We supply end-of-line equipment to packaging machine builders, who fit it into their own lines. They want a palletizing station they can roll in: a collaborative robot arm on a movable control cabinet, between two pallets.

1. Volume is 300 stations a year.
2. Rated payload is 20 kg. Cartons have closed flat tops, 350 x 250 to 600 x 400 mm, 150 to 400 mm high.
3. Fill two EN 13698-1 pallets, 1200 x 800 x 144 mm, one on each side with its long edge along the station. Stack to 1800 mm above the floor.
4. Pick from the customer's conveyor up to 400 mm behind the station, with carton tops 700 to 1000 mm high.
5. Place six cartons a minute.
6. Keep the pallets no more than 1200 mm apart and the station no longer than 1500 mm.
7. Weigh at most 500 kg. A hand pallet truck moves it: forks 540 mm over both, 160 mm wide, 85 mm high when lowered.
8. Stand without floor bolts on floors up to 10 mm out of level.
9. A pallet pushed home with 500 N must stop in place, and the station must know that it is there.
10. People walk up without a fence (ISO 10218). Builders may plug in their own area guarding for each pallet, with 8-pole M12 A-coded plugs.
11. A carton must not drop when mains or air fails.
12. Supplies are 230 V single phase, 16 A, and 6 bar air by 8 mm tube.
13. The tool face follows ISO 9409-1-50-4-M6, with a 24 V M8 socket beside it.
14. It works in dry packing halls at 5 to 35 °C, with carton dust.
15. A failed drive in the arm is changed on site without cutting wires.

The maker has a general machine and sheet-metal shop with assembly. Foundries, forges, moulders, stampers, extruders, platers, electronics assemblers and drive suppliers are all in reach.

## Design

**Reaching both pallets from one post**

The far corner of a pallet sets the arm. I put the pallets' inner edges 545 mm from the station's middle and the arm's base axis 655 mm behind their front ends. The smallest carton in the far front corner then has its centre 1220 mm out and 480 mm forward, 1311 mm from the axis. The wrist's sideways offset and its last 166 mm link take their share, which leaves 1124 mm for the two main links to span level.

Height comes next. From the wrist axis to the gripper's underside is 267 mm. With the shoulder at 1355 mm, the bottom carton asks 794 mm down and the top one 712 mm up. The spans are 1376 and 1331 mm, nearly equal. Links of 850 and 761 mm give 1611 mm, so the elbow never has to straighten.

An arm standing straight on the plinth would have its shoulder at 450 mm. The top layer would then be 1969 mm away, out of reach. A lifting column would also work, but it adds an axis that these spans don't need. The column is fixed.

Four axes with level-keeping rods would place cartons, but the rods make pinch points beside people. Six plain rotary joints avoid them, and they let the gripper tip off a carton.

**Torque in a slim joint**

As the static case I take the arm stretched level with the gripper pointing outward and the load at its face. It then acts at 850 + 761 + 267 = 1878 mm, so 20 × 9.81 × 1.878 = 368 N m. The gripper and the arm's own weight bring the shoulder to about 740 N m by my mass estimate.

A solid-shaft geared servo on each joint's axis would block the wire path and stand out toward people. I use hollow strain wave reducers with frameless motors inside the housings:

- Base and shoulder: 6.3 N m × 160 × 0.75 = 756 N m, rated 750, peak 1100, 110°/s.
- Elbow: 3.9 × 120 × 0.75 = 351 N m, rated 350, peak 560, against about 330 needed.
- Wrists: 0.85 × 100 × 0.75 = 64 N m, rated 60, peak 105.

The output runs on the reducer's crossed roller bearing. The shoulder brake holds 8 × 160 = 1280 N m, 1.7 times the static load.

The first wrist joint is the tight one. With the gripper down, 28 kg of load, gripper and wrist at 166 mm make 46 N m. With the gripper held out level it is about 64 N m, above the rating, and a 400 mm high carton, whose centre lies 200 mm further out, makes it 103. So the controller must keep the gripper within 5° of straight down while it holds a carton, in hand guiding too, a limit that isn't in the model yet: 46 × cos 5° + 103 × sin 5° = 55 N m. The gripper tips off a carton only after letting go.

The housings, elbow and foot are sand-cast A356. At 600 large, 300 medium and 900 small housings a year, sand cores make the hollow bends and inner lugs without a die. The bores are then machined. The arm tubes are cast too, which lets them taper. The upper one has a 5 mm wall and a radius of 76 mm at its root, and sees about 13 MPa at 1100 N m. The elbow gets 8 mm walls, because its opening leaves the forearm on half a barrel. I estimate 116 MPa there in a hard base stop, against a yield of 165 in temper T6, which the model has yet to name; still to be tested.

At each joint the neighbouring link slides over a 7075 output flange. Countersunk radial screws draw it home, an O-ring seals it and a silicone band covers the screws. The caps are moulded PC-ABS, so that screw wells and bosses come with the shell.

**Standing without floor bolts**

The column is 150 mm square tube with an 8 mm wall, 855 mm long. At 740 N m its bending costs about 0.37 mm at 1777 mm reach; a 100 x 5 tube would cost five times that. It passes through the cabinet's roof with 2 mm all round, so the cabinet carries no arm load. An arm plate joins it to the foot, whose bolt circle is wider than the column. Two 12 mm dowels, 110 mm apart, take the 1280 N m of the base joint's brake: 11.6 kN each, 103 MPa in shear.

The plinth is welded from laser-cut plate. Its 20 mm sides weigh about 40 kg each, which keeps weight low and gives depth for threads. Against tipping sideways, 400 kg × 9.81 × 0.332 m = 1300 N m stands against 740 static. But the shoulder's brake, closing in motion, can load the plinth with 1280 N m, and with the arm upright its push at shoulder height briefly adds at least 1280 × 1.355 / 1.878 = 924 N m. The feet must stand on arms, 480 mm from the middle and still clear of the pallets and stop bars: 400 × 9.81 × 0.48 = 1884 N m, enough for the level arm, but short of the upright one's 2204. So the shoulder's brake must also grip more softly, yet hold the 740 static; how far the upright arm then rocks the plinth is to be tested. The rear pair must then stand ahead of the stop bars, 420 mm behind the arm's axis. The centre of mass lies ahead of that axis, so at least 400 × 9.81 × 0.42 = 1648 N m would hold against tipping backward, again only enough for the level arm. Against turning on the floor, a base stop on the brake, again 1280 N m, needs a friction of about 0.48 at the four feet under the plinth, so they have rubber soles. Four hand-run jack screws steady the plinth further.

The fork ways are 190 mm wide on 380 mm centres and clear to 108 mm above the floor. A cross tube halts the forks about a metre in, ahead of all cables.

Folded channels guide the pallets, and rubber buffers on side bars stop them. At 500 N on the outer buffer, the bar's root sees 500 × 890 mm / 10,800 mm³ = 41 MPa.

**Wires, air and the carton**

Power and bus wires run inside the joints, through tubes of 25 mm bore at the base and 12 mm at the wrist. An 8 mm air tube beside the 4 mm wire bundle would fill the wrist's bore, so air goes outside in a strapped conduit. This limits the turns that the program may use.

Every joint has its own drive board under a cap. The plugs pass the hollow shaft one after the other, so boards and joints change without cutting wires.

Separate suction cups would suit one carton pattern. I use a foam pad with 30 cells instead, each throttled by a 1.2 mm hole. With six cells open beside a small carton and an estimated 0.4 bar, 24 × 870 mm² × 0.04 MPa = 835 N, four times the load. The valve stays put when power fails. A 5 l receiver behind a non-return valve feeds the ejector for some 8 s if air fails, and a pressure switch has the carton set down.

The cabinet is a welded 30 mm tube frame with 2 mm laser-cut skins. The switchgear sits on one plate and air parts hang on its back, away from live parts. A filter in the deck and a fan in the rear wall move the cooling air.

Assembly runs upward: plinth, column, frame, switchgear plate, console and door, guides, then the rear and side walls. Joint modules are built on the bench, and the arm grows outward from the foot with each harness fed through its joint. Each band goes on once its screws are in. The caps follow when the harnesses are plugged in, then the gripper and the conduit.

**Check against the brief**

1. 300 a year: met by the choice of processes; castings, caps, bands and the gripper's extrusion need tools of their own.
2. Payload 20 kg: not shown yet, even at rest with the gripper within 5° of straight down. The first wrist joint then bears 55 of its 60 N m, and at full stretch the centre of a 400 mm high carton acts at 1611 + 165 + 41 = 1817 mm, inside the 1878 mm that shoulder and elbow are sized for, with only 10 and 20 N m to spare. All three margins rest on estimated masses, so arm and gripper must be weighed before release, and made lighter if they go over. The arm can't hold a carton out level at full stretch: the first wrist joint would be at least 4 N m over its rating, and a 400 mm high carton adds 20 × 9.81 × 0.2 = 39 N m, which would put shoulder and elbow over theirs too. The controller's tilt limit has to bar it. Carton sizes: met for the grip at rest; porous board and fast turns are to be tested.
3. Pallets and 1800 mm: met for the links' reach; paths around a full stack, and the outside conduit's slack over the turn from pallet to pallet, are to be tested.
4. Conveyor: met for reach: a 600 mm carton that starts 400 mm behind the station has its centre 1330 mm from the arm's axis, and asks 1208 of the links' 1611 mm; the conduit's slack over that turn is to be tested.
5. Six a minute: to be tested. Without area guarding the arm stays at collaborative speed, which may miss it. If it does, a scanner for each pallet has to come with the station, at a higher price.
6. Pallets 1090 mm apart, length 1317 mm without the arm: met.
7. Mass estimated at 400 kg, to be weighed. Fork fit: met, 15 mm each side and 23 mm above.
8. No bolts, 10 mm levelling: met at rest by the M16 feet, with 36 mm of thread above their pads. Missed in hard stops: the feet hold 1300 N m against tipping, barely the brake's 1280 with the arm level, and short of the 1280 + 924 = 2204 N m with it upright. How arms carry the feet further out, and lock them against turning, and how the shoulder's brake is softened, has to be worked out. Sliding in hard stops is to be tested.
9. Pallet stop: strength met at 41 of S235's 235 MPa; movement on the floor is to be tested. A sensor in each guide sees the front block.
10. Guarding sockets: met, one 8-pole M12 A-coded for each pallet. ISO 10218 is to be tested; contact force is judged from motor currents and encoders, as the joints have no torque sensors.
11. Mains failure or air failure alone: held by design, to be tested. Missed if both fail together: the carton drops once the receiver is empty. A backup battery in the cabinet must let the arm set it down within those 8 s, and then be guided by hand off anyone it has trapped; its size, its feed to both the 48 V and the 24 V rail, and how the isolator cuts it off have to be worked out.
12. Supplies: mains met, 2200 W or about 10 of 16 A. The air inlet takes 8 mm tube, but the pressure that some 5 m of 5 mm bore leaves at the ejector has to be worked out.
13. Tool face and socket: met, with four M6 on a 50 mm circle, a 31.5 mm pilot and a 24 V M8 socket.
14. Heat and dust: to be tested.
15. Drive change: met. The arm tubes, though, are bonded in and don't come apart on site.

There are no mechanical end stops on the axes; the controller limits their travel. Until the backup battery is in, and later whenever it is flat, freeing someone with mains off takes a sling and a battery on the joint's brake.

I have yet to put the wider feet, the softer shoulder brake, the tilt limit, the castings' temper and the backup battery into the model below, and I won't release the station without them. The scanners wait for the speed test.

design.py (build123d, millimetres) builds the pieces and their assembly, and ends with product, the parts list, where each made piece names the folder of its shop programs. Its other words: bodies: what moves as one, the first standing still; joins: how the copies of a body hold; joints: a tree, each at 0 in the pose drawn; stops: copies that meet at the end of a range; couples: gears, screws, belts and cables; order: each copy with the way it comes from, and how far; show: about six seconds of the product at work; yearly: how many are made in a year; spec: the ratings, loads, sizes and flows of such a product; drives: what moves each axis; tools: tool points with their payload; unit: two parts of one bought reducer or screw; harnesses: wires and cables with their ends, holds and runs, cut to length. Part 1 of 5:

FILE: design.py
"""Palletizing station: a six-axis, 20 kg collaborative arm on a column, in a control cabinet on a plinth between two pallets."""

import functools
import math
from collections import defaultdict
from types import SimpleNamespace

from build123d import *


# ---------------------------------------------------------------- sizes: fasteners
PITCH = {2: 0.4, 3: 0.5, 4: 0.7, 5: 0.8, 6: 1, 8: 1.25, 10: 1.5, 12: 1.75, 16: 2}
CLEAR = {2: 2.4, 3: 3.4, 4: 4.5, 5: 5.5, 6: 6.6, 8: 9, 10: 11, 12: 13.5, 16: 17.5}
CAP_HEAD = {2: 3.8, 3: 5.5, 4: 7, 5: 8.5, 6: 10, 8: 13, 10: 16, 12: 18, 16: 24}  # ISO 4762
CAP_KEY = {2: 1.5, 3: 2.5, 4: 3, 5: 4, 6: 5, 8: 6, 10: 8, 12: 10, 16: 14}
LOW_KEY = {3: 2, 4: 2.5, 5: 3, 6: 4}  # ISO 7380 and ISO 10642
BUTTON_HEAD = {4: (7.6, 2.2), 5: (9.5, 2.75), 6: (10.5, 3.3)}
SUNK_HEAD = 2.24  # ISO 10642, in diameters
NUT = {5: (8, 4.7), 16: (24, 14.8)}  # ISO 4032
NYLON_NUT = {4: (7, 3.2, 5), 8: (13, 6.8, 9.2)}  # ISO 10511: across flats, thread, height
RIVET_NUT = {5: (7, 9, 12, 5.5), 6: (9, 11, 14, 6.5), 10: (13, 15, 20, 10)}  # with countersunk head: hole, head, length, and the thread at its far end
CLINCH = {4: (5.4, 7.9, 2), 6: (8.7, 11, 4)}  # hole, body, height
WASHER_M10 = (10.5, 20, 2)
LEAD_IN, FIT, FLANGE_FIT, SPIGOT_FIT, PRESS = 0.5, 0.04, 0.1, 0.12, 0.012  # chamfer of pilots and bores; play of a pilot, of an output flange (H8/f7) and of a bonded spigot, and a k5 journal's oversize, all on the shaft

# ---------------------------------------------------------------- sizes: arm
SHOULDER_Z, UPPER_ARM, FOREARM, FLANGE_OUT = 230, 850, 761, 150
ARM_Y, ARM_Z = 655, 1125  # middle of the foot's underside
HEADING, LEAN, FOLD = 22, 7, 145
SEAM = 1  # running gap at each joint
BAND_T, SINK = 1.5, 0.3  # seam band; the radial screws lie this far under its seat
BAND_UNDER = 1.2  # a band's bore is this much under its seat, and its rebate keeps it there
CAP_WALL, CAP_GAP, CAP_FLOOR = 3, 1.6, 4
CAP_GASKET = 2.4  # free height of the foam bead in the gap, which squeezes it by a third
GATE_ROOM = 0.1  # the two lowest bosses of a cap are this much short, for the scar of its gate
CAP_SCREW_ANGLES = (22, 70, 114, -114, -70, -22)
VISOR_X, VISOR_R = -0.3, 1.35  # the arc of a cap's rim, in housing radii
BEARING_W, CAN_WALL, PILOT_H, INPUT_H, RIM = 7, 9, 2, 7, 2
# The reducer locates the rotor shaft, so the rear bearing floats: its outer ring slides in the can, on a wave spring that takes up the stack's 0.2 either way
CAN_LIP, WAVE_GAP, WAVE_SQUEEZE, WAVE_STRIP, WAVE_PLAY, WAVES = 1.5, 2, 0.3, (3, 0.4), 0.4, 3
# The reducer's bore runs on as a sleeve round the motor can, which sits in it on heat paste: 0.06 K/W from a large stator to its housing
SLEEVE_WALL, CAN_PLAY = 8, 0.08
RING_H, RING_PILOT, RING_WEB, RING_PITCH = 5, 1, 2, 0.5  # the encoder rings, and the thread of the output ring's nut
READER_W, READER_D, READER_H, READER_SEAT, READER_PITCH, READER_ANGLE = 15, 9, 12, 8, 9, 270
READER_PEG, BRAKE_PILOT = (1.5, 2, 4), 1.2  # diameter, length and spacing of the pegs that set the head's air gap; the spigot that centres the brake
PILLAR_H, PILLAR_ANGLE, BOARD_T, SHAFT_FLAT, FLAT_PLAY = 15, 60, 1.6, 1, 0.2
TUBE_PLAY, TUBE_RELIEF, TUBE_BEARING_W = 0.02, 0.1, 4  # the cable tube slides into its bearing (g6), so that no force passes the balls, and is relieved behind it
ORING, ORING_DEPTH, ORING_WIDTH = 1.5, 1.2, 2  # a face seal in a rebate round an output flange's tip, so that it passes no screw hole
DRAW, TIP_GAP = 0.1, 0.2  # the radial threads lie this far off their countersinks, so that the cones draw the spigot home; an arm tube seats on its collar, clear at its tip

# The two drive boards: diameter, cable hole, pillar circle, notches (angle, from radius, width) for the leads, the middle of each socket,
# how high the motor, bus, sixth and signal plugs stand, the bus that its rim clip grips, that clip's angle, and the power and signal sockets that serve it and the cable hole
BIG_BOARD = SimpleNamespace(
    name="Main drive board", d=112, hole=22, pillar_pcd=58, notches=((0, 42, 12), (90, 45, 7), (270, 45, 8)),
    sockets={"J1": (33, -20), "J2": (33, 20), "J3": (28, 0), "J4": (2, 36), "J5": (2, -36), "J6": (4, -22), "J7": (19, -17), "J8": (19, 17)},
    plugs=(29, 24, 17, 17), pegs=(-10.87, 10.87), bus_d=6.5, clip_angle=11, rim=("J2", "J8"), middle=("J1", "J7"))
WRIST_BOARD = SimpleNamespace(
    name="Wrist drive board", d=70, hole=12, pillar_pcd=44, notches=((0, 26.5, 7), (90, 29, 5), (270, 29, 6)),
    sockets={"J1": (21.5, -12), "J2": (21.5, 12), "J3": (20, 0), "J4": (2, 22), "J5": (0, -22), "J6": (13.5, 0), "J7": (19, -20.5), "J8": (19, 20.5)},
    plugs=(18, 17, 8, 17), pegs=(), bus_d=4, clip_angle=13, rim=("J1", "J7"), middle=("J2", "J8"))
PEG_D, PEG_X = 3, 3.175  # the Mega-Fit motor socket's two pegs
CLIP_JAW, CLIP_WALL, GROMMET_LIP = (3, 4), 1, (2, 1.2)
TIE_BASE, TIE_EAR, TIE_SCREW, BASE_TIE_X, TOOL_TIE_X = (12, 8, 5), (11, 2), (4, 10), 45, 18  # the screwed tie bases on the arm plate and in the tool flange
# A heat block leads the losses of a main board's three bridges into the motor can, and so to the housing
BRIDGE_R, BRIDGE_ANGLES, GAP_PAD, PAD_SQUEEZED = 48.5, (125, 180, 235), (12, 30, 1.5), 1.2
BLOCK_X, BLOCK_WALL, BLOCK_TOP, BLOCK_SCREW, BLOCK_SCREW_ANGLES = -10, 11, (41.5, 56, 8), (4, 30), (152.5, 207.5)


def joint_size(**sizes):
    """A size of joint. z runs from the housing's mouth, where the output is, in to the cap; the neck points to +x."""
    j = SimpleNamespace(**sizes)
    j.r = j.d / 2
    j.back = j.seat + j.body_l  # back of the reducer
    j.stack0 = j.back + PILOT_H + 1 + j.winding
    j.stack1 = j.stack0 + j.stack
    j.wall0 = j.stack1 + j.winding + 1
    j.can_end = j.wall0 + CAN_WALL
    j.bearing_z = j.can_end - CAN_LIP - WAVE_GAP - BEARING_W
    j.sleeve_end = j.back + j.can_seat
    j.brake_end = j.can_end + j.brake_l
    j.ring_z = j.brake_end + 1  # of the motor's encoder ring
    j.shaft_end = j.ring_z + RING_PILOT
    j.tube_collar = j.ring_z + RING_H + 1  # the shoulder of the output's ring
    j.tube_end = j.tube_collar + RING_H
    j.tube_seat = j.stack1 - 2 - TUBE_BEARING_W
    j.board_z = j.brake_end + PILLAR_H
    j.hub_d = j.bearing[0] - 1
    j.ring_end = j.seat + 3 * j.flange_m + 2  # the thick ring that takes the reducer's screws
    return j


# Rated torque is the motor's times the ratio at 75 % efficiency, and within the reducer's limit for the mean load; peak is the reducer's limit for starts and stops
# The motors make every ordinary stop; a brake closes at speed only when power or a monitor fails, and then stays within the reducer's momentary limit of twice its peak
# ledge: inner radius and thickness of the ring in a neck that the spigot seats on; dowel: diameter, length and radius of the pin that clocks it
# tube: journal, bore and ends of the cable tube
# phases: the wire, the amps of a phase at rated torque, and the pins of U, V and W, with one wire to each pin
# Each row from the third on is the inside of the joint
LARGE = joint_size(
    name="Large", d=184, wall=5, mouth=120, neck=133, throat=12, heel=119, band=14,
    cap_pcd=158, cap_screw=(4, 12), lug=(14, 10), well=7.5,
    spigot_d=170, spigot_l=18, radial_screw=(5, 16), radials=18, ledge=(73, 11), dowel=(6, 16, 78),
    gear=45, ratio=160, flange_d=175, flange_t=14, seat=22, flange_pcd=158, flange_m=6, flange_screw=25, body_d=144, body_l=40, can_seat=16,
    out_d=118, pilot=6, web=8, out_pcd=96, out_screw=(8, 20), in_d=64, in_pcd=55, in_screw=(4, 45), in_bore=46,
    stator_d=128, stack=33, winding=6.5, gap_d=96, rotor_bore=78, tie_pcd=136, tie_screw=(4, 70), lead_r=57, lead_hole=10,
    bearing=(40, 52), brake_d=104, brake_l=19, brake_pcd=94, brake_screw=(4, 25), ring_d=50, tube=(30, 25, 28), tube_bearing=(30, 37), board=BIG_BOARD,
    motor="6.3 N m, 2950 rpm", brake_nm=8, rated=750, peak=1100, speed=110, grams=(4800, 1550, 680, 1330, 510, 660, 70),
    phases=("AWG12", 37, ((3, 6), (2, 5), (1, 4))), brake_amps=0.7, leads=(120, 50, 60))
MEDIUM = joint_size(
    name="Medium", d=156, wall=4.5, mouth=108, neck=120, throat=10, heel=101, band=12,
    cap_pcd=134, cap_screw=(4, 12), lug=(13, 10), well=7.5,
    spigot_d=143, spigot_l=16, radial_screw=(4, 16), radials=18, ledge=(60.5, 7), dowel=(5, 12, 65),
    gear=40, ratio=120, flange_d=147, flange_t=11, seat=18, flange_pcd=132, flange_m=5, flange_screw=20, body_d=120, body_l=32, can_seat=14,
    out_d=97, pilot=5, web=7, out_pcd=76, out_screw=(6, 16), in_d=54, in_pcd=46, in_screw=(4, 35), in_bore=36,
    stator_d=105, stack=26, winding=6, gap_d=78, rotor_bore=62, tie_pcd=112.5, tie_screw=(4, 60), lead_r=46, lead_hole=8,
    bearing=(35, 47), brake_d=82, brake_l=17, brake_pcd=72, brake_screw=(4, 25), ring_d=46, tube=(25, 21, 24), tube_bearing=(25, 32), board=BIG_BOARD,
    motor="3.9 N m, 3000 rpm", brake_nm=5, rated=350, peak=560, speed=150, grams=(2850, 900, 430, 780, 300, 380, 45),
    phases=("AWG14", 24, ((3, 6), (2, 5), (1, 4))), brake_amps=0.5, leads=(105, 55, 60))
SMALL = joint_size(
    name="Small", d=100, wall=3.5, mouth=97, neck=68, throat=5, heel=64, band=10,
    cap_pcd=84, cap_screw=(3, 10), lug=(9, 7), well=6,
    spigot_d=90, spigot_l=12, radial_screw=(3, 10), radials=12, ledge=(37.5, 4.5), dowel=(3, 8, 40.5),
    gear=20, ratio=100, flange_d=94, flange_t=7, seat=12, flange_pcd=88, flange_m=3, flange_screw=12, body_d=80, body_l=22, can_seat=12,
    out_d=62, pilot=3, web=6, out_pcd=50, out_screw=(4, 12), in_d=39, in_pcd=33, in_screw=(3, 25), in_bore=21,
    stator_d=68, stack=18, winding=5, gap_d=51, rotor_bore=41, tie_pcd=74, tie_screw=(3, 45), lead_r=29, lead_hole=5,
    bearing=(25, 37), brake_d=52, brake_l=15, brake_pcd=44, brake_screw=(3, 20), ring_d=34, tube=(15, 12, 14), tube_bearing=(15, 21), board=WRIST_BOARD,
    motor="0.85 N m, 3000 rpm", brake_nm=1, rated=60, peak=105, speed=180, grams=(720, 220, 130, 260, 90, 150, 15),
    phases=("AWG20", 5, ((3,), (2,), (1,))), brake_amps=0.35, leads=(80, 55, 50))
GEAR_SCREWS, MOTOR_SCREWS, BRAKE_SCREWS, RING_SCREW = 12, 6, 3, (2, 6)

FOOT_R, FOOT_RIM, FOOT_FLARE, FOOT_BORE = 124, 27, 72, 176
FOOT_H = SHOULDER_Z - LARGE.mouth - SEAM
FOOT_PCD, FOOT_BOLTS = 210, (-45, 15, 75, 105, 165, 225)  # 60 apart from each side of the socket
POCKET_R, POCKET_AT, POCKET_Z = 22, 116, 22
PAD_Y, PAD_W, PAD_Z0, PAD_Z1, PAD_HOLE, PAD_SCREWS = 108, 80, 14, 66, 30, (58, 26)
PAD_Z = (PAD_Z0 + PAD_Z1) / 2
DOWEL_D, DOWEL_AT, DOWEL_HOLE = 8, (108, 45), 11  # radius and angle; depth of its blind hole at each end

UPPER_TUBE = UPPER_ARM - LARGE.neck - MEDIUM.neck
UPPER_R0, UPPER_R1, UPPER_WALL = 76, 63, 5
ELBOW_AXIS, ELBOW_END, ELBOW_ROUND, ELBOW_OUT = 79, 141, 40, 135
ELBOW_WALL = 8  # the cap's opening leaves the forearm's root on half a barrel, so this wall is thicker than the housings'
ELBOW_ROOT, ELBOW_ROOT_R, ELBOW_SOCKET_R, ELBOW_BLEND = 75, 62, 56, 8
ELBOW_VISOR = (-22, 49, 110)  # where the arc of the cap's rim starts, and its radius
ELBOW_LUGS, ELBOW_LUG_Z, ELBOW_PILLAR = 76, 45, 80
FORE_SOCKET = SimpleNamespace(name="Forearm", spigot_d=100, spigot_l=20, radial_screw=(4, 12), radials=16, ledge=(41, 5), dowel=(4, 10, 45.5), band=20, r=ELBOW_SOCKET_R + BAND_T)
FORE_TUBE = FOREARM - ELBOW_OUT - SMALL.neck
FORE_R0, FORE_R1, FORE_WALL = 53, 44, 5

# Tool face to ISO 9409-1-50-4-M6
TOOL_L = FLANGE_OUT - SMALL.mouth - SEAM
TOOL_BOSS, TOOL_BOSS_H, TOOL_PILOT, TOOL_PCD, TOOL_PIN = 63, 4, 31.5, 50, 6
TOOL_THREAD, TOOL_PIN_HOLE = 12, 8  # depths
TOOL_RING_Z, TOOL_ROOM, TOOL_FLOOR, TOOL_SOCKET_Z = 29, 2 * SMALL.ledge[0], 18, 20

SPACER_D, SPACER_H = 92, 28
GRIP_PLATE, GRIP_SCREWS = (220, 96, 14), (190, 70)
GRIP_L, GRIP_W, GRIP_H, GRIP_WALL, GRIP_CORNER = 400, 130, 55, 4, 14
GRIP_RIB, GRIP_BOSS = (14, 19), (20, 8)  # width and depth of the ribs under the roof that take the plate's screws and the switch
GASKET_T, GASKET_GAP = 1.5, 1.2  # the covers' gaskets, free and squeezed
GRIP_END = GRIP_L / 2 + GASKET_GAP
GRIP_SLOT, COVER_T, FOAM_T = (16, 5, 3), 20, 20
SUCTION_GRID, SUCTION_PITCH, SUCTION_D, FOAM_CELL = (10, 3), 38, 1.2, (30, 30, 6)
EJECTOR_D, EJECTOR_DROP, EJECTOR_PLAY, SWITCH_X = 24, 4, 0.5, 150
EJECTOR_TIP, EJECTOR_STEP = 20, 15  # its ends are stepped down, so that the outer O-ring passes the air port untouched
EJECTOR_RING, EJECTOR_GROOVE = 1.5, (1.15, 2)  # cord of its O-rings; depth and width of their grooves
PORT_X, PORT_PITCH = GRIP_END + COVER_T / 2, 1  # ports, switch and tool socket are M10 x 1
EJECTOR_SEALS = ((-PORT_X - 7.5, EJECTOR_TIP), (-PORT_X + 7, EJECTOR_D), (PORT_X - 7, EJECTOR_D))  # on both sides of the air inlet, and between chamber and silencer

CONDUIT_D, STRAP_W, STRAP_T = 28.5, 22, 2
HOLDER, END_HOLDER = (26, 40.5, 40), (58, 64, 36)  # height of the collar over its strap, its diameter and its length
BUCKLE, BUCKLE_SCREW = (18, 28, 10), (7, 2)  # a strap's buckle, and the head of its screw

# ---------------------------------------------------------------- sizes: station
SHEET = 2
DECK_W, DECK_Y0, DECK_Y1, DECK_Z, DECK_T, DECK_LIP, DECK_NOTCH = 874, -15, 1285, 220, 4, 38, (164, 134, 15)
PLINTH_X, SIDE_T, SIDE_Y0, SIDE_Y1, PLINTH_Z0, END_T = 392, 20, -5, 1275, 18, 8
PLINTH_Z1 = DECK_Z - DECK_T
FRONT_Y, FOOT_NOTCH, NOTCH_R, TOW_HOLES, RECESS = 20, (250, 70), 10, (242, 143, 36), (256, 58, 74, 30)
RECESS_SCREWS, FRONT_HOLES = (276, 52), ((338, 122), (112, 122), (32, 160))
RIB_YS, FORK = (467, 1252), (190, 90, 380)
FORK_STOP, FORK_STOP_AT, FORK_STOP_VENT = (30, 60), (255, 65), 6  # a tube across both fork ways, behind all cables and hoses
BED_Y, BED_L, BED_T = 640, 260, 20
LEVEL_X, LEVEL_YS, LEVEL_PAD, LEVEL_Z = 332, (54, 1226), (96, 52, 15), 74
LEVEL_D, SOLE_T = 76, 3  # the feet's rubber soles grip the floor when the arm stops
JACK_X, JACK_YS, JACK_ROD, JACK_Z = 368, (110, 1160), 250, 22  # run down by hand to steady the levelled plinth; they lift nothing
JACK_BLOCK, JACK_PAD_H = (48, 36, 15), JACK_Z + 12
JACK_LIFT = PLINTH_Z1 - JACK_BLOCK[2] - JACK_PAD_H
DECK_HOLE, DECK_STUD = (90, 200, 70), (-228, 320)
FILTER_AT, FILTER, FILTER_CUT = (-110, 195), 204, 177  # the cooling air comes in under the switchgear, and leaves by the fan behind it
DECK_SCREWS = [(x, y) for x in (-355, 355) for y in (85, 311)]  # they blank spare fixings
INLET_X, AIR_X = 108, 70

COLUMN, COLUMN_WALL, COLUMN_BASE, COLUMN_CAP, GUSSET = 150, 8, (420, 240, 15), 19, (90, 200, 8)
COLUMN_BOLTS = [(x, y) for x in (-185, -115, 115, 185) for y in (-95, 95)]
ARM_PLATE_D, ARM_PLATE_T, ARM_PLATE_SCREWS = 250, 16, 100
# The cap is faced after welding and left bare under the arm plate. Its two dowels alone bear the base joint's 1100 N m, with 10 kN and 88 MPa each
CAP_DOWEL, CAP_DOWELS, CAP_DOWEL_HOLE = (12, 24), [(0, -55), (0, 55)], 14
COLUMN_Z0, COLUMN_Z1 = DECK_Z + COLUMN_BASE[2], ARM_Z - ARM_PLATE_T - COLUMN_CAP

CAB_W, CAB_D, CAB_Z, RETURN = 580, 765, 1025, 31
TUBE, TUBE_WALL, TUBE_R, KEY_HOLE = 30, 3, 4, 12
FRAME_X, FRAME_TOP = CAB_W / 2 - SHEET - TUBE / 2, CAB_Z - SHEET
CROSS_L = 2 * FRAME_X - TUBE
CONSOLE_Y, CONSOLE_Z, CONSOLE_L, CONSOLE_LIP, SLOPE = -32, 823, 455, 31, 45
ROOT2 = math.sqrt(2)
EAVES = CONSOLE_Z - CONSOLE_Y - (SHEET + TUBE) * ROOT2  # the sloped rails' underside meets y = 0 at this height
CONSOLE_BACK = CONSOLE_L - (CAB_Z + 1 - CONSOLE_Z) * ROOT2
SLOPE_RAIL, CONSOLE_SCREWS = (6, 330), (65, 290)
PANEL_Y = 410  # the mounting plate's back
LOW_SCREWS, FRONT_POST_SCREWS, REAR_POST_SCREWS, TOP_RAIL_SCREWS = (45, 265, 500, 720), (265, 533, 795), (349, 630, 980), (330, 564)
REAR_SCREWS = (300, 600, 940)
CROSS_SCREWS, HOLD_DOWN_YS, TOP_SCREWS = (-240, 0, 240), (100, 665), (470, 700)
SIDE_OPENING = [(105, 327), (663, 327), (663, 842), (210, 842), (105, 737)]
PANEL_GAP, GRIP_AT, GRIP_SIZE, CORNER_RELIEF = 3, (438, 798), (116, 42, 18), 6
# A side panel hangs by two headed studs in slots of its frame, and a key latch in the floor of its pull shuts it; it is tilted, lifted and taken off
HOOK_YS, HOOK_Z, HOOK, PANEL_PLAY, PANEL_TILT, PANEL_LIFT = (180, 590), 338, (5, 10, 1.5, 5.08), 0.5, 1, 10
LATCH_Y, LATCH_CRANK, LATCH_REACH, LATCH_T, LATCH_LUG = 400, 24, 38, 2, 30
SIDE_SIGN, DOOR_SIGN = (486, 934, 370, 104), (0, 666, 206, 52)  # middle and spacing of the screws
SIGN_T, SIGN_SKIRT = 5, 11
LIGHT_SLOTS, LIGHT_SLOT = ((299, 105), (394, 91), (476, 63)), (9, 24, 20)  # start and length of each pair; their width, offset from the sign's middle and slant
DOOR_W, DOOR_Z0, DOOR_Z1, DOOR_D, DOOR_GAP = 360, 298, 744, 22, 4
PIVOT_X, PIVOT_Y, PIVOT = 169, 12.5, (8, 6)  # diameter and length of the pivot screws' shoulder
PIVOT_WASHER, DOOR_PLAY, DOOR_RAIL_T, TONGUE_PLAY = (8.4, 16, 1.6), 3, 15, 0.5
DOOR_OPEN = int(2 * math.degrees(math.atan2(DOOR_W / 2 + DOOR_GAP - PIVOT_X, PIVOT_Y)))  # its face meets the edge of its opening
DOOR_RAIL_ZS = (DOOR_Z0 - PIVOT_WASHER[2], DOOR_Z1 + DOOR_PLAY)  # the faces that look at the door
LOCK_X, LOCK_Z, LOCK, LOCK_KEY = -138, 478, (40, 124), 43
KEEPER_X, KEEPER_H, KEEPER_T = -168, 60, 3
TONGUE_Z = -DOOR_D - KEEPER_T - TONGUE_PLAY
FAN_AT, VENT_SLOTS = (-170, 860), (100, 8, 14, 7)
FIELD_SOCKETS = {"left guard": ("Guard socket", (110, 860)), "right guard": ("Guard socket", (160, 860)), "conveyor": ("Conveyor socket", (210, 860))}  # in the rear wall
FIELD_MOUTH, FIELD_THREAD = 13, 9  # height of their mouths, and the depth of the M12 x 1 thread in them
CONDUIT_GLAND, CABLE_GLAND = (150, 540), 60  # on the top cover; down the back of the console
TOP_STUD, GUTTER = (-100, 490), (385, 12)  # the top cover runs on under the console and ends in an upturned lip
FITTING_NECK, FITTING_BEND, FITTING_SOCKET = 12, 40, 26

# Console, in x and along the slope from its lower edge
SCREEN, SCREEN_AT, SCREEN_CUT, SCREEN_SCREWS = (274, 196), (0, 284), (236, 160), (252, 150)
CONTROL_X, LAMP_S, SWITCH_S, BUTTON_S, BUTTON_PITCH, CONTROL_HOLE = 194, 392, 138, 85, 57, 22.3
BUTTONS = ("White", "Green", "Yellow", "Red", "Blue")
ISOLATOR, ISOLATOR_SCREWS = 68, 48

GUIDE_X, GUIDE_Y0, GUIDE_L, GUIDE_Z, GUIDE, GUIDE_T = 545, 0, 1200, 104, (82, 36), 4
BRACKET_YS, BRACKET_H, BRACKET_LEG, BRACKET_T = (260, 900), 62, 120, 5
BRACKET_SCREWS, SENSOR_LEAD_Y, SENSOR_HOLE, GUIDE_HOLE_Y, LIP_HOLE = (30, 100), 195, 22, 56, (6.6, 20)
SENSOR_Y, GUIDE_STUD = 115, (8, 20)  # the sensor sees the front block of an EN 13698-1 pallet, 0 to 145; the studs lie flush in the guide's sliding face
BAR_END, BAR_Y, BAR_Z, BAR, BAR_WALL, BAR_FLANGE = 1757, 1230, 104, (100, 40), 3, (150, 150, 15)
BAR_VENT = 12  # lets the air out of the tube while it is welded
BAR_BOLTS, BUFFER_XS, BAR_SCREW_XS, BUFFER = [(y, z) for y in (1155, 1200) for z in (-50, 50)], (1317, 700), (1474, 1641), (70, 30)

# Mounting plate and what it carries (x, z)
PLATE_W, PLATE_Z0, PLATE_Z1 = 510, DECK_Z + 4, FRAME_TOP - 4
PLATE_T, PLATE_FOLD = 2.5, 30  # both long edges are folded forward
RAIL_Z, RAIL_L, RAIL = 790, 400, (35, 7.5)
RAIL_UNITS = {  # x, width, height, depth
    "Breaker": (-178, 36, 85, 70), "Arm breaker": (-149, 18, 85, 70), "Aux breaker": (-129, 18, 85, 70), "Control supply": (-96, 40, 125, 113), "Safety controller": (-50, 45, 99, 114),
    "Contactor": ((0, 48), 45, 77, 86), "Inrush limiter": (91, 35, 90, 70), "Arm terminals": (136, 48, 60, 45), "Mains terminals": (182, 24, 60, 45)}
# Each way of a terminal block runs straight through, from the cabinet's wire on top to the cable's core below
WAYS, WAY_PITCH = {"Arm terminals": ("+48V", "GND", "PE", "AUX", "CAN_H", "CAN_L"), "Mains terminals": ("L", "N", "PE")}, 8
PLATE_UNITS = {  # x, z, width, height, depth
    "Controller": (-50, 570, 260, 130, 70), "Arm supply": (-55, 345, 295, 127, 41), "Brake chopper": (165, 345, 70, 127, 50), "Valve unit": (160, 660, 60, 130, 55)}
AIR_UNITS = ("Valve unit", "Air receiver")  # these hang on the plate's back, away from heat and live parts
RECEIVER_AT, RECEIVER, RECEIVER_SCREWS, RECEIVER_FOOT = (-50, 457), (150, 300), (320, 44), (60, 60, 4)
WINDOW_X, WINDOW_Z, WINDOW = 170, 935, (120, 50, 10)
EARTH_BAR_Z, EARTH_BAR, EARTH_PITCH, EARTH_BAR_SCREWS = 945, (170, 12, 10), 10, 154
# One conductor to each way of the earth bar, from the left
EARTH_ORDER = ("rear wall", "top cover", "left wall", "frame", "48 V minus", "deck", "plate", "arm supply", "control supply", "arm", "mains", "console", "24 V minus", "right wall")
EARTH_STUD, STUD_FLANGE, LOCK_WASHER, LUG_T = (-215, 690), (12, 1), (10, 0.6), 2
TIES = {  # x, z, and whether the bundle runs upright there
    "a1": (-150, 880, False), "a2": (-30, 880, False), "a3": (90, 880, False), "b1": (-75, 695, False), "b2": (-20, 695, False), "b3": (100, 695, False),
    "c1": (-120, 460, False), "c2": (40, 460, False), "l1": (-228, 790, True), "l2": (-228, 560, True), "r1": (228, 790, True), "r2": (228, 560, True)}


# ---------------------------------------------------------------- features
UP, DOWN = (Align.CENTER, Align.CENTER, Align.MIN), (Align.CENTER, Align.CENTER, Align.MAX)


def polar(r, angle):
    return r * math.cos(math.radians(angle)), r * math.sin(math.radians(angle))


def outline(points, plane=Plane.XY):
    """A face through points; a point in a list of its own is the middle of an arc."""
    with BuildSketch(plane) as sketch:
        with BuildLine():
            ring = [*points, points[0]]
            for k, point in enumerate(ring[:-1]):
                if isinstance(point, list):
                    ThreePointArc(ring[k - 1], point[0], ring[k + 1])
                elif not isinstance(ring[k + 1], list):
                    Line(point, ring[k + 1])
        make_face()
    return sketch.sketch


def half_section(points):
    return outline(points, Plane.XZ)


def ring_section(bore, d, z0, z1):
    return half_section([(bore / 2, z0), (d / 2, z0), (d / 2, z1), (bore / 2, z1)])


def under(z):
    """A face at z that looks down."""
    return Location((0, 0, z), (180, 0, 0))


def radial_places(j, z, r=None):
    """Seats of the radial screws of a neck, z pointing out."""
    r = r or j.r - BAND_T - SINK
    return [Rot(0, 0, 360 * (k + 0.5) / j.radials) * Pos(r, 0, z) * Rot(0, 90, 0) for k in range(j.radials)]


class TappedHole(BasePartObject):
    """A blind thread of size m into -z; its core hole goes two pitches further and ends in the drill's point."""

    def __init__(self, m, depth):
        core, bottom = (m - PITCH[m]) / 2, depth + 2 * PITCH[m]
        section = half_section([(0, 0), (0, -bottom - 0.6 * core), (core, -bottom), (core, -depth), (m / 2, -depth), (m / 2, 0)])
        super().__init__(Solid.revolve(section.face(), 360, Axis.Z), mode=Mode.SUBTRACT)


class SunkHole(BasePartObject):
    """The seat and clearance hole of a countersunk screw whose head lies at z = 0."""

    def __init__(self, m, depth):
        head, hole = SUNK_HEAD * m / 2, CLEAR[m] / 2
        section = half_section([(0, 2), (0, -depth), (hole, -depth), (hole, hole - head), (head + 2 * SINK, 2 * SINK), (head + 2 * SINK, 2)])
        super().__init__(Solid.revolve(section.face(), 360, Axis.Z), mode=Mode.SUBTRACT)


class Bore(BasePartObject):
    """A plain hole from z = 0 into -z."""

    def __init__(self, d, depth):
        super().__init__(Solid.make_cylinder(d / 2, depth, Plane.XY.offset(-depth)), mode=Mode.SUBTRACT)


class PinHole(BasePartObject):
    """A blind reamed hole into -z that ends in the drill's point."""

    def __init__(self, d, depth):
        section = half_section([(0, 0), (0, -depth - 0.3 * d), (d / 2, -depth), (d / 2, 0)])
        super().__init__(Solid.revolve(section.face(), 360, Axis.Z), mode=Mode.SUBTRACT)


class NutHole(BasePartObject):
    """The countersunk hole of a rivet nut, from z = 0 through a wall."""

    def __init__(self, m, wall):
        hole, head = RIVET_NUT[m][0] / 2, RIVET_NUT[m][1] / 2
        section = half_section([(0, 0), (0, -wall), (hole, -wall), (hole, hole - head), (head, 0)])
        super().__init__(Solid.revolve(section.face(), 360, Axis.Z), mode=Mode.SUBTRACT)


def neck_section(j, length, inner):
    """A neck that ends at z = 0: the band's rebate outside, the spigot's bore and shoulder inside."""
    bore, seat = j.spigot_d / 2, j.r - BAND_T
    return [(inner, -length), (j.r, -length), (j.r, -j.band), (seat, -j.band), (seat, 0), (bore + LEAD_IN, 0), (bore, -LEAD_IN), (bore, -j.spigot_l), (inner, -j.spigot_l)]


def ledge_section(j, stock=0):
    """The ring that widens a neck's shoulder and takes its dowel."""
    inner, thick = j.ledge
    return ring_section(2 * inner, 2 * j.r - 4, -j.spigot_l - thick, stock - j.spigot_l)


def dowel_seat(j):
    """On the shoulder of a neck."""
    return Pos(-j.dowel[2], 0, -j.spigot_l)


def dowel_depth(j):
    return j.dowel[1] / 2 + 1


def spigot_r(j, play=SPIGOT_FIT):
    return (j.spigot_d - play) / 2


def spigot_thread(j):
    """Depth of the radial threads under a spigot's face."""
    m, length = j.radial_screw
    return round(length - (j.r - BAND_T - SINK - j.spigot_d / 2) + 2 * PITCH[m], 1)


# ---------------------------------------------------------------- joint housings and caps
def oval(plane, a, b):
    """An ellipse in three exact arcs."""
    arcs = []
    for middle in (180, 300, 60):
        poles = [polar(r, middle + turn) for r, turn in ((1, -60), (2, 0), (1, 60))]
        arcs.append(Edge.make_bezier(*[plane.from_local_coords((a * x, b * y)) for x, y in poles], weights=[1, 0.5, 1]))
    return Wire(arcs)


def bend(j, inset=0.0):
    """The rounded corner between a housing's legs: ellipses that fan round the throat."""
    pivot = j.r + j.throat
    reach, heel = pivot + j.r - inset, j.heel - inset
    flat, near, sections = reach - heel, j.throat + inset, []
    for k in range(13):
        angle = math.radians(90 * k / 12)
        cos, sin = math.cos(min(angle, math.pi / 2 - angle)), math.sin(min(angle, math.pi / 2 - angle))
        far = reach / cos if reach * sin / cos <= flat else flat * (cos + sin) + math.sqrt(heel**2 - (flat * (cos - sin)) ** 2)
        ray = Vector(-math.cos(angle), 0, math.sin(angle))
        plane = Plane(Vector(pivot, 0, j.mouth - pivot) + ray * (near + far) / 2, x_dir=-ray, z_dir=(ray.Z, 0, -ray.X))
        sections.append(oval(plane, (far - near) / 2, j.r - inset))
    return Solid.make_loft(sections)


def visor(x, z, radius, grow):
    """All that lies on the cap's side of a rim which runs level up to x and then rises in an arc."""
    r, far = radius + grow, 2 * radius
    points = [(x - far, z - grow), (x, z - grow), [(x + r / ROOT2, z + radius - r / ROOT2)], (x + r, z + radius), (x + r, z + far), (x - far, z + far)]
    return Solid.extrude(outline(points, Plane.XZ.offset(far)).face(), (0, 2 * far, 0))


def cap_zone(j, grow):
    return visor(VISOR_X * j.r, j.mouth, VISOR_R * j.r, grow)


def cap_seats(j):
    """Where the cap's bosses stand on their lugs, just under the rim."""
    seats = []
    for angle in CAP_SCREW_ANGLES:
        x, y = polar(j.cap_pcd / 2, angle)
        run = max(x - j.lug[0] / 2 - VISOR_X * j.r, 0)
        seats.append((x, y, j.mouth + math.floor(VISOR_R * j.r - math.sqrt((VISOR_R * j.r) ** 2 - run**2)) - CAP_GAP / 2))
    return seats


def lug_bars(seats, width, thick, reach):
    """Lugs that reach from each seat along y to the wall."""
    with BuildPart() as bars:
        for x, y, z in seats:
            with BuildSketch(Plane.XY.offset(z)):
                with Locations((x, y + math.copysign(reach / 2, y))):
                    SlotCenterToCenter(reach, width, rotation=90)
            extrude(amount=-thick)
    return bars.part


def neck_frame(j):
    return Pos(j.neck, 0, j.mouth) * Rot(0, 90, 0)


def mouth_section(j):
    """The room in the motor leg: a skirt round the reducer's flange, its seat, and the one bore that takes both reducer and motor can."""
    skirt, bore = j.flange_d / 2 + 0.5, j.body_d / 2
    return [(0, 0), (skirt, 0), (skirt, j.seat), (bore + LEAD_IN, j.seat), (bore, j.seat + LEAD_IN), (bore, j.sleeve_end), (0, j.sleeve_end)]


def neck_inner(j):
    return j.spigot_d / 2 - 3


def housing_room(j):
    """The hollow of the bend, less the lugs, the ring that takes the reducer's screws, and the sleeve, which is one with the wall but on the neck's side."""
    with BuildPart() as room:
        add(bend(j, j.wall))
        with Locations((j.r - 2, 0, 0)):
            Box(2 * j.d, 2 * j.d, j.ring_end + 6, align=(Align.MAX, Align.CENTER, Align.MIN), mode=Mode.SUBTRACT)
        Cylinder(j.body_d / 2 + SLEEVE_WALL, j.sleeve_end, align=UP, mode=Mode.SUBTRACT)
        with Locations((j.body_d / 4, 0, 0)):
            Box(2 * j.d, 2 * j.d, j.sleeve_end, align=(Align.MAX, Align.CENTER, Align.MIN), mode=Mode.SUBTRACT)
        add(lug_bars(cap_seats(j), *j.lug, j.r), mode=Mode.SUBTRACT)
    return room.part


def make_housing(j):
    with BuildPart() as housing:
        add(bend(j))
        Cylinder(j.r, j.mouth - j.r - j.throat, align=UP)
        add(housing_room(j), mode=Mode.SUBTRACT)
        add(cap_zone(j, CAP_GAP / 2), mode=Mode.SUBTRACT)
        revolve(half_section(mouth_section(j)), Axis.Z, mode=Mode.SUBTRACT)
        revolve(neck_frame(j) * half_section(neck_section(j, j.neck - j.r - j.throat, neck_inner(j))), Axis((0, 0, j.mouth), (1, 0, 0)))
        revolve(neck_frame(j) * ledge_section(j), Axis((0, 0, j.mouth), (1, 0, 0)))
        with Locations(neck_frame(j) * dowel_seat(j)):
            Bore(j.dowel[0], j.ledge[1])
        with Locations(under(j.seat)), PolarLocations(j.flange_pcd / 2, GEAR_SCREWS, 15):
            TappedHole(j.flange_m, j.flange_screw - j.flange_t + 2 * PITCH[j.flange_m])
        with Locations(*[neck_frame(j) * place for place in radial_places(j, -j.band / 2)]):
            SunkHole(j.radial_screw[0], j.r - j.spigot_d / 2)
        with Locations(*cap_seats(j)):
            Bore(j.cap_screw[0], j.lug[1])
    return housing.part


def cap_bosses(seats, well, height):
    with BuildPart() as bosses:
        with Locations(*seats):
            Cone(well / 2 + 1.4, well / 2 + 1.4 + height * math.tan(math.radians(1)), height, align=UP)
    return bosses.part


def cap_wells(seats, m, well, height):
    with BuildPart() as wells:
        with Locations(*seats):
            Cone(CLEAR[m] / 2, CLEAR[m] / 2 + 0.1, CAP_FLOOR, align=UP)
            with Locations((0, 0, CAP_FLOOR)):
                Cone(well / 2, well / 2 + height * math.tan(math.radians(1)), height, align=UP)
    return wells.part


def cap_hollow(room, zone, bosses):
    """All that is taken from a link's outer body to leave its cap."""
    with BuildPart() as hollow:
        Box(600, 400, 600)
        add(zone, mode=Mode.SUBTRACT)
        add(room)
        add(bosses, mode=Mode.SUBTRACT)
    return hollow.part


def joint_cap_parts(j):
    """Outer body, hollow and screw wells."""
    seats = cap_seats(j)
    feet = [(x, y, z + GATE_ROOM * (z < j.mouth)) for x, y, z in seats]
    return bend(j), cap_hollow(bend(j, CAP_WALL), cap_zone(j, -CAP_GAP / 2), cap_bosses(feet, j.well, j.d)), cap_wells(seats, j.cap_screw[0], j.well, j.d)


def shell_cap(body, hollow, wells):
    with BuildPart() as cap:
        add(body)
        add(hollow, mode=Mode.SUBTRACT)
        add(wells, mode=Mode.SUBTRACT)
    return cap.part


def make_cap(j):
    return shell_cap(*joint_cap_parts(j))


def rim_gasket(body, zone, *rooms):
    """A foam bead on a cap's rim, drawn at its free height."""
    with BuildPart() as gasket:
        add(body)
        add(zone(CAP_GASKET - CAP_GAP / 2), mode=Mode.INTERSECT)
        add(zone(-CAP_GAP / 2), mode=Mode.SUBTRACT)
        add(rooms, mode=Mode.SUBTRACT)
    return gasket.part


def make_cap_gasket(j):
    return rim_gasket(bend(j, 0.5), functools.partial(cap_zone, j), bend(j, CAP_WALL - 0.2), cap_bosses(cap_seats(j), j.well, j.d))


def band_bore(j):
    return j.d - 2 * BAND_T - BAND_UNDER


def make_band(j):
    with BuildPart() as band:
        revolve(ring_section(band_bore(j), j.d, 0, j.band), Axis.Z)
    return band.part


# ---------------------------------------------------------------- made pieces of a joint module
def output_flange_section(j):
    """z as in the housing: the flange stands out of the mouth, and is the spigot of the next link, on whose shoulder its tip seats."""
    r, back, front, bore = spigot_r(j, FLANGE_FIT), -SEAM, -SEAM - j.spigot_l, (j.tube[2] + TUBE_PLAY) / 2
    rebate, floor = j.spigot_d / 2 - ORING_WIDTH, front + ORING_DEPTH
    web, pocket = back - j.pilot - j.web, j.out_pcd / 2 + CAP_HEAD[j.out_screw[0]] / 2 + 3
    return [(bore, back - j.pilot), (j.out_d / 2, back - j.pilot), (j.out_d / 2, back - LEAD_IN), (j.out_d / 2 + LEAD_IN, back), (r, back),
            (r, floor + LEAD_IN), (r - LEAD_IN, floor), (rebate, floor), (rebate, front), (pocket, front), (pocket, web), (bore + LEAD_IN, web), (bore, web + LEAD_IN)]


def make_output_flange(j):
    with BuildPart() as flange:
        revolve(half_section(output_flange_section(j)), Axis.Z)
        with Locations((0, 0, -SEAM - j.pilot)), PolarLocations(j.out_pcd / 2, GEAR_SCREWS):
            Bore(CLEAR[j.out_screw[0]], j.web)
        with Locations(*radial_places(j, DRAW - SEAM - j.band / 2, spigot_r(j, FLANGE_FIT))):
            TappedHole(j.radial_screw[0], spigot_thread(j))
        with Locations(dowel_seat(j) * under(-SEAM)):
            PinHole(j.dowel[0], dowel_depth(j))
    return flange.part


def can_section(j):
    """Behind its seat in the housing the can is relieved, so that it passes the bore freely."""
    r, bore, seat, lip = (j.body_d - CAN_PLAY) / 2, j.stator_d / 2 + 0.02, (j.bearing[1] + TUBE_PLAY) / 2, j.bearing[1] / 2 - 1.5
    relief, floor = j.body_d / 2 - 0.2, j.can_end - CAN_LIP
    return [(bore + LEAD_IN, j.back), (r, j.back), (r, j.sleeve_end), (relief, j.sleeve_end + 1), (relief, j.can_end - LEAD_IN), (relief - LEAD_IN, j.can_end), (lip, j.can_end),
            (lip, floor), (seat, floor), (seat, j.wall0 + LEAD_IN), (seat + LEAD_IN, j.wall0),
            (bore - RIM, j.wall0), (bore - RIM, j.stack1), (bore, j.stack1), (bore, j.back + LEAD_IN)]


def make_motor_can(j):
    with BuildPart() as can:
        revolve(half_section(can_section(j)), Axis.Z)
        with Locations((0, 0, j.can_end)):
            with PolarLocations(j.tie_pcd / 2, MOTOR_SCREWS, 30):
                Bore(CLEAR[j.tie_screw[0]], j.can_end - j.back)
            with PolarLocations(j.brake_pcd / 2, BRAKE_SCREWS, 60 + PILLAR_ANGLE):
                Bore(j.brake_screw[0], CAN_WALL)
            with Locations((j.lead_r, 0)):
                Bore(j.lead_hole, CAN_WALL)
            for spot in block_screws(j):
                with Locations(spot):
                    Bore(BLOCK_SCREW[0], CAN_WALL)
    return can.part


def shaft_section(j):
    front, seat, journal, hub = j.back + PILOT_H + 1, (j.rotor_bore - FIT) / 2, (j.bearing[0] + PRESS) / 2, (j.hub_d - FIT) / 2
    bore, race, shoulder = j.tube[0] / 2 + 0.5, (j.tube_bearing[1] + TUBE_PLAY) / 2, j.tube_seat + TUBE_BEARING_W
    return [(j.in_d / 2 + LEAD_IN, front), (seat + 2, front), (seat + 2, j.stack0), (seat, j.stack0), (seat, j.stack1 - LEAD_IN), (seat - LEAD_IN, j.stack1),
            (journal + 1, j.stack1), (journal + 1, j.bearing_z), (journal, j.bearing_z), (journal, j.bearing_z + BEARING_W + 0.5), (hub, j.bearing_z + BEARING_W + 1),
            (hub, j.shaft_end), (bore, j.shaft_end), (bore, shoulder + 1), (race - 1, shoulder + 1), (race - 1, shoulder), (race, shoulder),
            (race, j.tube_seat - 0.5), (race + 0.3, j.tube_seat - 1.5), (race + 0.3, j.back + INPUT_H), (j.in_d / 2, j.back + INPUT_H), (j.in_d / 2, front + LEAD_IN)]


def ring_screws(j):
    """In the middle of the shaft's end face, between its flats."""
    return [(0, side * (j.hub_d + j.tube[0] + 1) / 4) for side in (-1, 1)]


def make_rotor_shaft(j):
    with BuildPart() as shaft:
        revolve(half_section(shaft_section(j)), Axis.Z)
        with Locations((0, 0, j.stack1)), PolarLocations(j.in_pcd / 2, MOTOR_SCREWS):
            Bore(CLEAR[j.in_screw[0]], j.stack1 - j.back - INPUT_H)
        with Locations((0, 0, j.can_end)), PolarLocations(j.hub_d / 2 - SHAFT_FLAT + 2, 2):  # two flats drive the brake disc
            Box(4, j.hub_d, j.shaft_end - j.can_end, align=UP, mode=Mode.SUBTRACT)
        with Locations((0, 0, j.shaft_end)), Locations(*ring_screws(j)):
            TappedHole(RING_SCREW[0], RING_SCREW[1] - RING_WEB + 1)
    return shaft.part


def tube_start(j):
    return -SEAM - j.pilot - j.web


def tube_section(j):
    """One end is bonded in the output flange, the other takes the output's encoder ring and its nut; both mouths are eased for the wires."""
    journal, relief, bore, end = (j.tube[0] - TUBE_PLAY) / 2, (j.tube[0] - TUBE_RELIEF) / 2, j.tube[1] / 2, j.tube[2] / 2
    start, collar, pilot, seat_end = tube_start(j), -SEAM - j.pilot, end - TUBE_PLAY / 2, j.tube_seat + TUBE_BEARING_W + 1
    return [(bore + LEAD_IN, start), (pilot, start), (pilot, collar), (journal, collar), (journal, seat_end), (relief, seat_end + 1), (relief, j.tube_collar),
            (end, j.tube_collar), (end, j.tube_end), (bore + 0.2, j.tube_end), (bore, j.tube_end - 1), (bore, start + 2)]


def make_cable_tube(j):
    with BuildPart() as tube:
        revolve(half_section(tube_section(j)), Axis.Z)
    return tube.part


def block_layers(j):
    """Inner radius, outer radius and heights of the heat block's foot, which stands round the brake, and of its top."""
    foot, (inner, outer, thick), top = j.brake_d / 2 + 0.5, BLOCK_TOP, j.board_z - PAD_SQUEEZED
    return [(foot, foot + BLOCK_WALL, j.can_end, top - thick), (inner, max(outer, foot + BLOCK_WALL), top - thick, top)]


def block_screws(j):
    return [polar(j.brake_d / 2 + 0.5 + BLOCK_WALL / 2, angle) for angle in BLOCK_SCREW_ANGLES if j.board is BIG_BOARD]


def block_seat(j):
    return j.can_end + BLOCK_SCREW[1] - CAN_WALL + 2


def make_heat_block(j):
    top = j.board_z - PAD_SQUEEZED
    with BuildPart() as block:
        for inner, outer, low, high in block_layers(j):
            with BuildSketch(Plane.XY.offset(low)):
                Circle(outer)
                Circle(inner, mode=Mode.SUBTRACT)
            extrude(amount=high - low)
        split(bisect_by=Plane.YZ.offset(BLOCK_X), keep=Keep.BOTTOM)
        with Locations((0, 0, top)), Locations(*block_screws(j)):
            Bore(CLEAR[BLOCK_SCREW[0]], top - j.can_end)
            Bore(8, top - block_seat(j))
    return block.part


def make_drive_board(b):
    with BuildPart() as board:
        with BuildSketch():
            Circle(b.d / 2)
            Circle(b.hole / 2, mode=Mode.SUBTRACT)
            for angle, start, width in b.notches:
                with Locations(polar(start + b.d / 4, angle)):
                    SlotOverall(b.d / 2, width, rotation=angle, mode=Mode.SUBTRACT)
            with PolarLocations(b.pillar_pcd / 2, 3, PILLAR_ANGLE):
                Circle(1.6, mode=Mode.SUBTRACT)
            for y in b.pegs:
                with Locations((b.sockets["J3"][0] + PEG_X, y)):
                    Circle(PEG_D / 2, mode=Mode.SUBTRACT)
        extrude(amount=BOARD_T)
    return board.part


# ---------------------------------------------------------------- bought pieces of a joint module
def make_reducer_case(j):
    front, r, pilot = j.seat - j.flange_t, (j.body_d - FIT) / 2, j.stator_d / 2
    shaft, hub, out = j.in_bore / 2 + 4.5, j.in_d / 2 + 0.4, j.out_d / 2 + 0.4
    with BuildPart() as case:
        revolve(half_section([(out, 0), (r - 2, 0), (r - 2, front), (j.flange_d / 2, front), (j.flange_d / 2, j.seat), (r, j.seat), (r, j.back - 0.8), (r - 0.8, j.back),
                              (pilot, j.back), (pilot, j.back + PILOT_H), (hub, j.back + PILOT_H), (hub, j.seat + 2), (shaft, j.seat + 2), (shaft, j.seat), (out, j.seat)]), Axis.Z)
        with Locations(under(front)), PolarLocations(j.flange_pcd / 2, GEAR_SCREWS, 15):
            Bore(CLEAR[j.flange_m], j.flange_t)
        with Locations((0, 0, j.back)), PolarLocations(j.tie_pcd / 2, MOTOR_SCREWS, 30):
            Bore(j.tie_screw[0], 12)
    return case.part


def make_reducer_output(j):
    face, r = -SEAM - j.pilot, (j.out_d - FIT) / 2
    with BuildPart() as output:
        revolve(half_section([(j.in_bore / 2 + 4.5, face), (r - LEAD_IN, face), (r, face + LEAD_IN), (r, j.seat - 0.3), (j.in_bore / 2 + 4.5, j.seat - 0.3)]), Axis.Z)
        with Locations(under(face)), PolarLocations(j.out_pcd / 2, GEAR_SCREWS):
            Bore(j.out_screw[0], j.out_screw[1] - j.web + 2)
    return output.part


def make_reducer_input(j):
    bore, collar, r = j.in_bore / 2, j.seat + 2.4, (j.in_d - FIT) / 2
    with BuildPart() as shaft:
        revolve(half_section([(bore, 0), (bore + 4.1, 0), (bore + 4.1, collar), (r, collar), (r, j.back + INPUT_H), (bore, j.back + INPUT_H)]), Axis.Z)
        with Locations((0, 0, j.back + INPUT_H)), PolarLocations(j.in_pcd / 2, MOTOR_SCREWS):
            Bore(j.in_screw[0], 10)
    return shaft.part


def make_stator(j):
    r, gap = j.stator_d / 2, j.gap_d / 2
    outer, inner, low, high = r - RIM - 1, gap + 1, j.stack0 - j.winding, j.stack1 + j.winding
    with BuildPart() as stator:
        revolve(half_section([(gap, j.stack0), (inner, j.stack0), (inner, low + 1), (inner + 1, low), (outer - 1, low), (outer, low + 1), (outer, j.stack0), (r, j.stack0),
                              (r, j.stack1), (outer, j.stack1), (outer, high - 1), (outer - 1, high), (inner + 1, high), (inner, high - 1), (inner, j.stack1), (gap, j.stack1)]), Axis.Z)
        with Locations((0, 0, low), (0, 0, high)), PolarLocations((outer + inner) / 2, 18, 10):  # between the coils
            Box(outer - inner + 2, 1.2, 1.5 * j.winding, mode=Mode.SUBTRACT)
    return stator.part


def make_rotor(j):
    r = j.gap_d / 2 - 0.6
    with BuildPart() as rotor:
        revolve(ring_section(j.rotor_bore, 2 * r, j.stack0, j.stack1), Axis.Z)
        with Locations((0, 0, j.stack0)), PolarLocations(r, 20):  # between the magnets
            Box(4, 0.6, j.stack, align=UP, mode=Mode.SUBTRACT)
    return rotor.part


def make_bearing_ring(bore, d, width, outer):
    """The row of balls is drawn as a ridge on the inner ring, in a groove of the outer."""
    split_at, play = (bore + d) / 2 if width < BEARING_W else bore + 4, 0.05 * outer
    balls = ring_section(split_at - 1, split_at + (d - bore) / 4 + 2 * play, width / 3 - play, 2 * width / 3 + play)
    with BuildPart() as ring:
        revolve(ring_section(split_at + 0.2, d, 0, width) if outer else ring_section(bore, split_at - 0.2, 0, width), Axis.Z)
        revolve(balls, Axis.Z, mode=Mode.SUBTRACT if outer else Mode.ADD)
    return ring.part

def make_wave_spring(j):
    """Its troughs lie on z = 0; it is drawn a little into the bearing that it presses."""
    (width, t), steps = WAVE_STRIP, 8
    r, rise = (j.bearing[1] - WAVE_PLAY - width) / 2, WAVE_GAP + WAVE_SQUEEZE - t
    sections = []
    for k in range(steps + 1):
        with BuildSketch(Plane.XZ.rotated((0, 0, 360 / WAVES * k / steps))) as section:
            with Locations((r, (t + rise * (1 - math.cos(2 * math.pi * k / steps))) / 2)):
                Rectangle(width, t)
        sections.append(section.sketch)
    with BuildPart() as wave:
        loft(sections)
    with BuildPart() as spring:
        with PolarLocations(0, WAVES):
            add(wave.part)
    return spring.part


def brake_radii(j):
    """Radii of the disc's hub and of its rim."""
    return j.hub_d / 2 + 3, j.brake_pcd / 2 - j.brake_screw[0]


def reader_frame(j):
    return Rot(0, 0, READER_ANGLE) * Pos(j.ring_d / 2 + 0.5 + READER_D / 2, 0, j.brake_end)


def make_brake(j):
    (hub, rim), z = brake_radii(j), j.can_end
    with BuildPart() as brake:
        revolve(half_section([(hub + 0.5, z), (j.brake_d / 2, z), (j.brake_d / 2, z + 2), (j.brake_d / 2 - 1, z + 2), (j.brake_d / 2 - 1, z + 5), (j.brake_d / 2, z + 5), (j.brake_d / 2, j.brake_end),
                              (hub + 0.5, j.brake_end), (hub + 0.5, z + 5), (rim + 0.5, z + 5), (rim + 0.5, z + 2), (hub + 0.5, z + 2)]), Axis.Z)
        revolve(ring_section(2 * hub + 1, j.bearing[1] - 3 - FIT, z - BRAKE_PILOT, z), Axis.Z)
        with Locations((0, 0, j.brake_end)):
            with PolarLocations(j.brake_pcd / 2, BRAKE_SCREWS, 60 + PILLAR_ANGLE):
                Bore(CLEAR[j.brake_screw[0]], j.brake_l)
            with PolarLocations(j.board.pillar_pcd / 2, 3, PILLAR_ANGLE):
                Bore(3, 8)
        with Locations(reader_frame(j)):
            with GridLocations(0, READER_PITCH, 1, 2):
                Bore(2, 7)
            with GridLocations(READER_PEG[2], 0, 2, 1):
                Bore(READER_PEG[0] + TUBE_PLAY, READER_PEG[1] + 1)
    return brake.part


def make_brake_disc(j):
    (hub, rim), z = brake_radii(j), j.can_end
    with BuildPart() as disc:
        revolve(half_section([(0, z + 0.5), (hub, z + 0.5), (hub, z + 2.1), (rim, z + 2.1), (rim, z + 4.9), (hub, z + 4.9), (hub, z + 12), (0, z + 12)]), Axis.Z)
        with BuildSketch(Plane.XY.offset(z)):
            Circle(j.hub_d / 2)
            Rectangle(j.hub_d - 2 * SHAFT_FLAT + FLAT_PLAY, j.hub_d + 2, mode=Mode.INTERSECT)
        extrude(amount=j.brake_l, mode=Mode.SUBTRACT)
    return disc.part


def make_plain_ring(bore, d, height):
    """Washers, discs and soles."""
    with BuildPart() as ring:
        revolve(ring_section(bore, d, 0, height), Axis.Z)
    return ring.part


def make_motor_ring(j):
    """It is centred on the shaft's end, and its screws lie sunk in its hollow."""
    hub, bore, r, floor = j.hub_d / 2, j.tube[0] / 2 + 0.5, j.ring_d / 2, RING_PILOT + RING_WEB
    with BuildPart() as ring:
        revolve(half_section([(hub, 0), (r, 0), (r, RING_H), (hub + 1, RING_H), (hub + 1, floor), (bore, floor), (bore, RING_PILOT), (hub, RING_PILOT)]), Axis.Z)
        with Locations((0, 0, floor)), Locations(*ring_screws(j)):
            Bore(CLEAR[RING_SCREW[0]], RING_WEB)
    return ring.part


def make_output_ring(j):
    bore, r = (j.tube[2] + TUBE_PLAY) / 2, j.ring_d / 2
    with BuildPart() as ring:
        revolve(half_section([(bore, 0), (r, 0), (r, RING_H), (bore + 4.5, RING_H), (bore + 4.5, RING_WEB), (bore, RING_WEB)]), Axis.Z)
    return ring.part


def make_ring_nut(m):
    height = RING_H - RING_WEB
    with BuildPart() as nut:
        revolve(ring_section(m, m + 7, 0, height), Axis.Z)
        with Locations((0, 0, height)), PolarLocations(m / 2 + 3.5, 4):  # slots for its key
            Box(3, 2.5, height, align=DOWN, mode=Mode.SUBTRACT)
    return nut.part


def make_reader():
    with BuildPart() as reader:
        Box(READER_D, READER_W, READER_H, align=UP)
        with GridLocations(READER_PEG[2], 0, 2, 1):
            Cylinder(READER_PEG[0] / 2, READER_PEG[1], align=DOWN)
        with Locations((0, 0, READER_H)), GridLocations(0, READER_PITCH, 1, 2):
            Bore(CLEAR[2], READER_H)
            Bore(4.2, READER_H - READER_SEAT)
    return reader.part


def make_grommet(hole, bore):
    """It grips the wires in the middle hole of a board, whose underside lies on z = 0."""
    r, (lip, thick) = hole / 2, GROMMET_LIP
    with BuildPart() as grommet:
        revolve(half_section([(bore / 2 + 1, -thick), (r + lip, -thick), (r + lip, 0), (r, 0), (r, BOARD_T), (r + lip, BOARD_T), (r + lip, BOARD_T + thick),
                              (bore / 2 + 1, BOARD_T + thick), (bore / 2, BOARD_T), (bore / 2, 0)]), Axis.Z)
    return grommet.part


def clip_reach(b):
    return b.d / 2 + CLIP_WALL + b.bus_d / 2


def make_rim_clip(b):
    """It is pushed on the rim of a board, whose middle is the origin, and holds the bus square to it; the wires are pressed in through its slit."""
    (deep, wide), height = CLIP_JAW, BOARD_T + 2 * CLIP_WALL
    with BuildPart() as clip:
        with BuildSketch(Plane.XY.offset(-CLIP_WALL)):
            with Locations((b.d / 2 - deep, 0)):
                Rectangle(deep + b.bus_d / 2, wide, align=(Align.MIN, Align.CENTER))
            with Locations((clip_reach(b), 0)):
                Circle(b.bus_d / 2 + CLIP_WALL - 0.2)
                Circle(b.bus_d / 2, mode=Mode.SUBTRACT)
                Rectangle(b.bus_d, b.bus_d / 5, align=(Align.MIN, Align.CENTER), mode=Mode.SUBTRACT)
        extrude(amount=height)
        Box(b.d, 2 * wide, BOARD_T, align=UP, mode=Mode.SUBTRACT)
    return clip.part


def make_tie_base():
    """The wires lie along x on its bridge, and its screw stands beside them."""
    (length, width, height), (ear, thick) = TIE_BASE, TIE_EAR
    with BuildPart() as base:
        Box(length, width, height, align=UP)
        with Locations((0, 0, thick)):
            Box(length / 2, width, (height - thick) / 2, align=UP, mode=Mode.SUBTRACT)
        Box(length, ear + 5, thick, align=(Align.CENTER, Align.MIN, Align.MIN))
        with Locations((0, ear, thick)):
            Bore(CLEAR[TIE_SCREW[0]], thick)
    return base.part


def make_oring(bore, cord=ORING):
    with BuildPart() as ring:
        Torus((bore + cord) / 2, cord / 2)
    return ring.part


# ---------------------------------------------------------------- foot, arm tubes and elbow
def foot_outside():
    """From the underside's rim up to the neck."""
    return [(FOOT_R, 0), (FOOT_R - 1, FOOT_RIM), [(FOOT_R - 3, FOOT_RIM + 7)], (FOOT_R - 9, FOOT_RIM + 12), [(LARGE.r + 7, FOOT_RIM + 26)], (LARGE.r + 0.5, FOOT_FLARE + 4)]


def foot_pad():
    """The boss of the supply socket."""
    with BuildPart() as pad:
        with BuildSketch():
            with Locations((0, -PAD_Y + 10)):
                RectangleRounded(PAD_W + 4, 26, 5)
        extrude(amount=PAD_Z1, taper=1.5)
    return pad.part


def foot_pad_frame():
    return Pos(0, -PAD_Y, PAD_Z) * Rot(90, 0, 0)
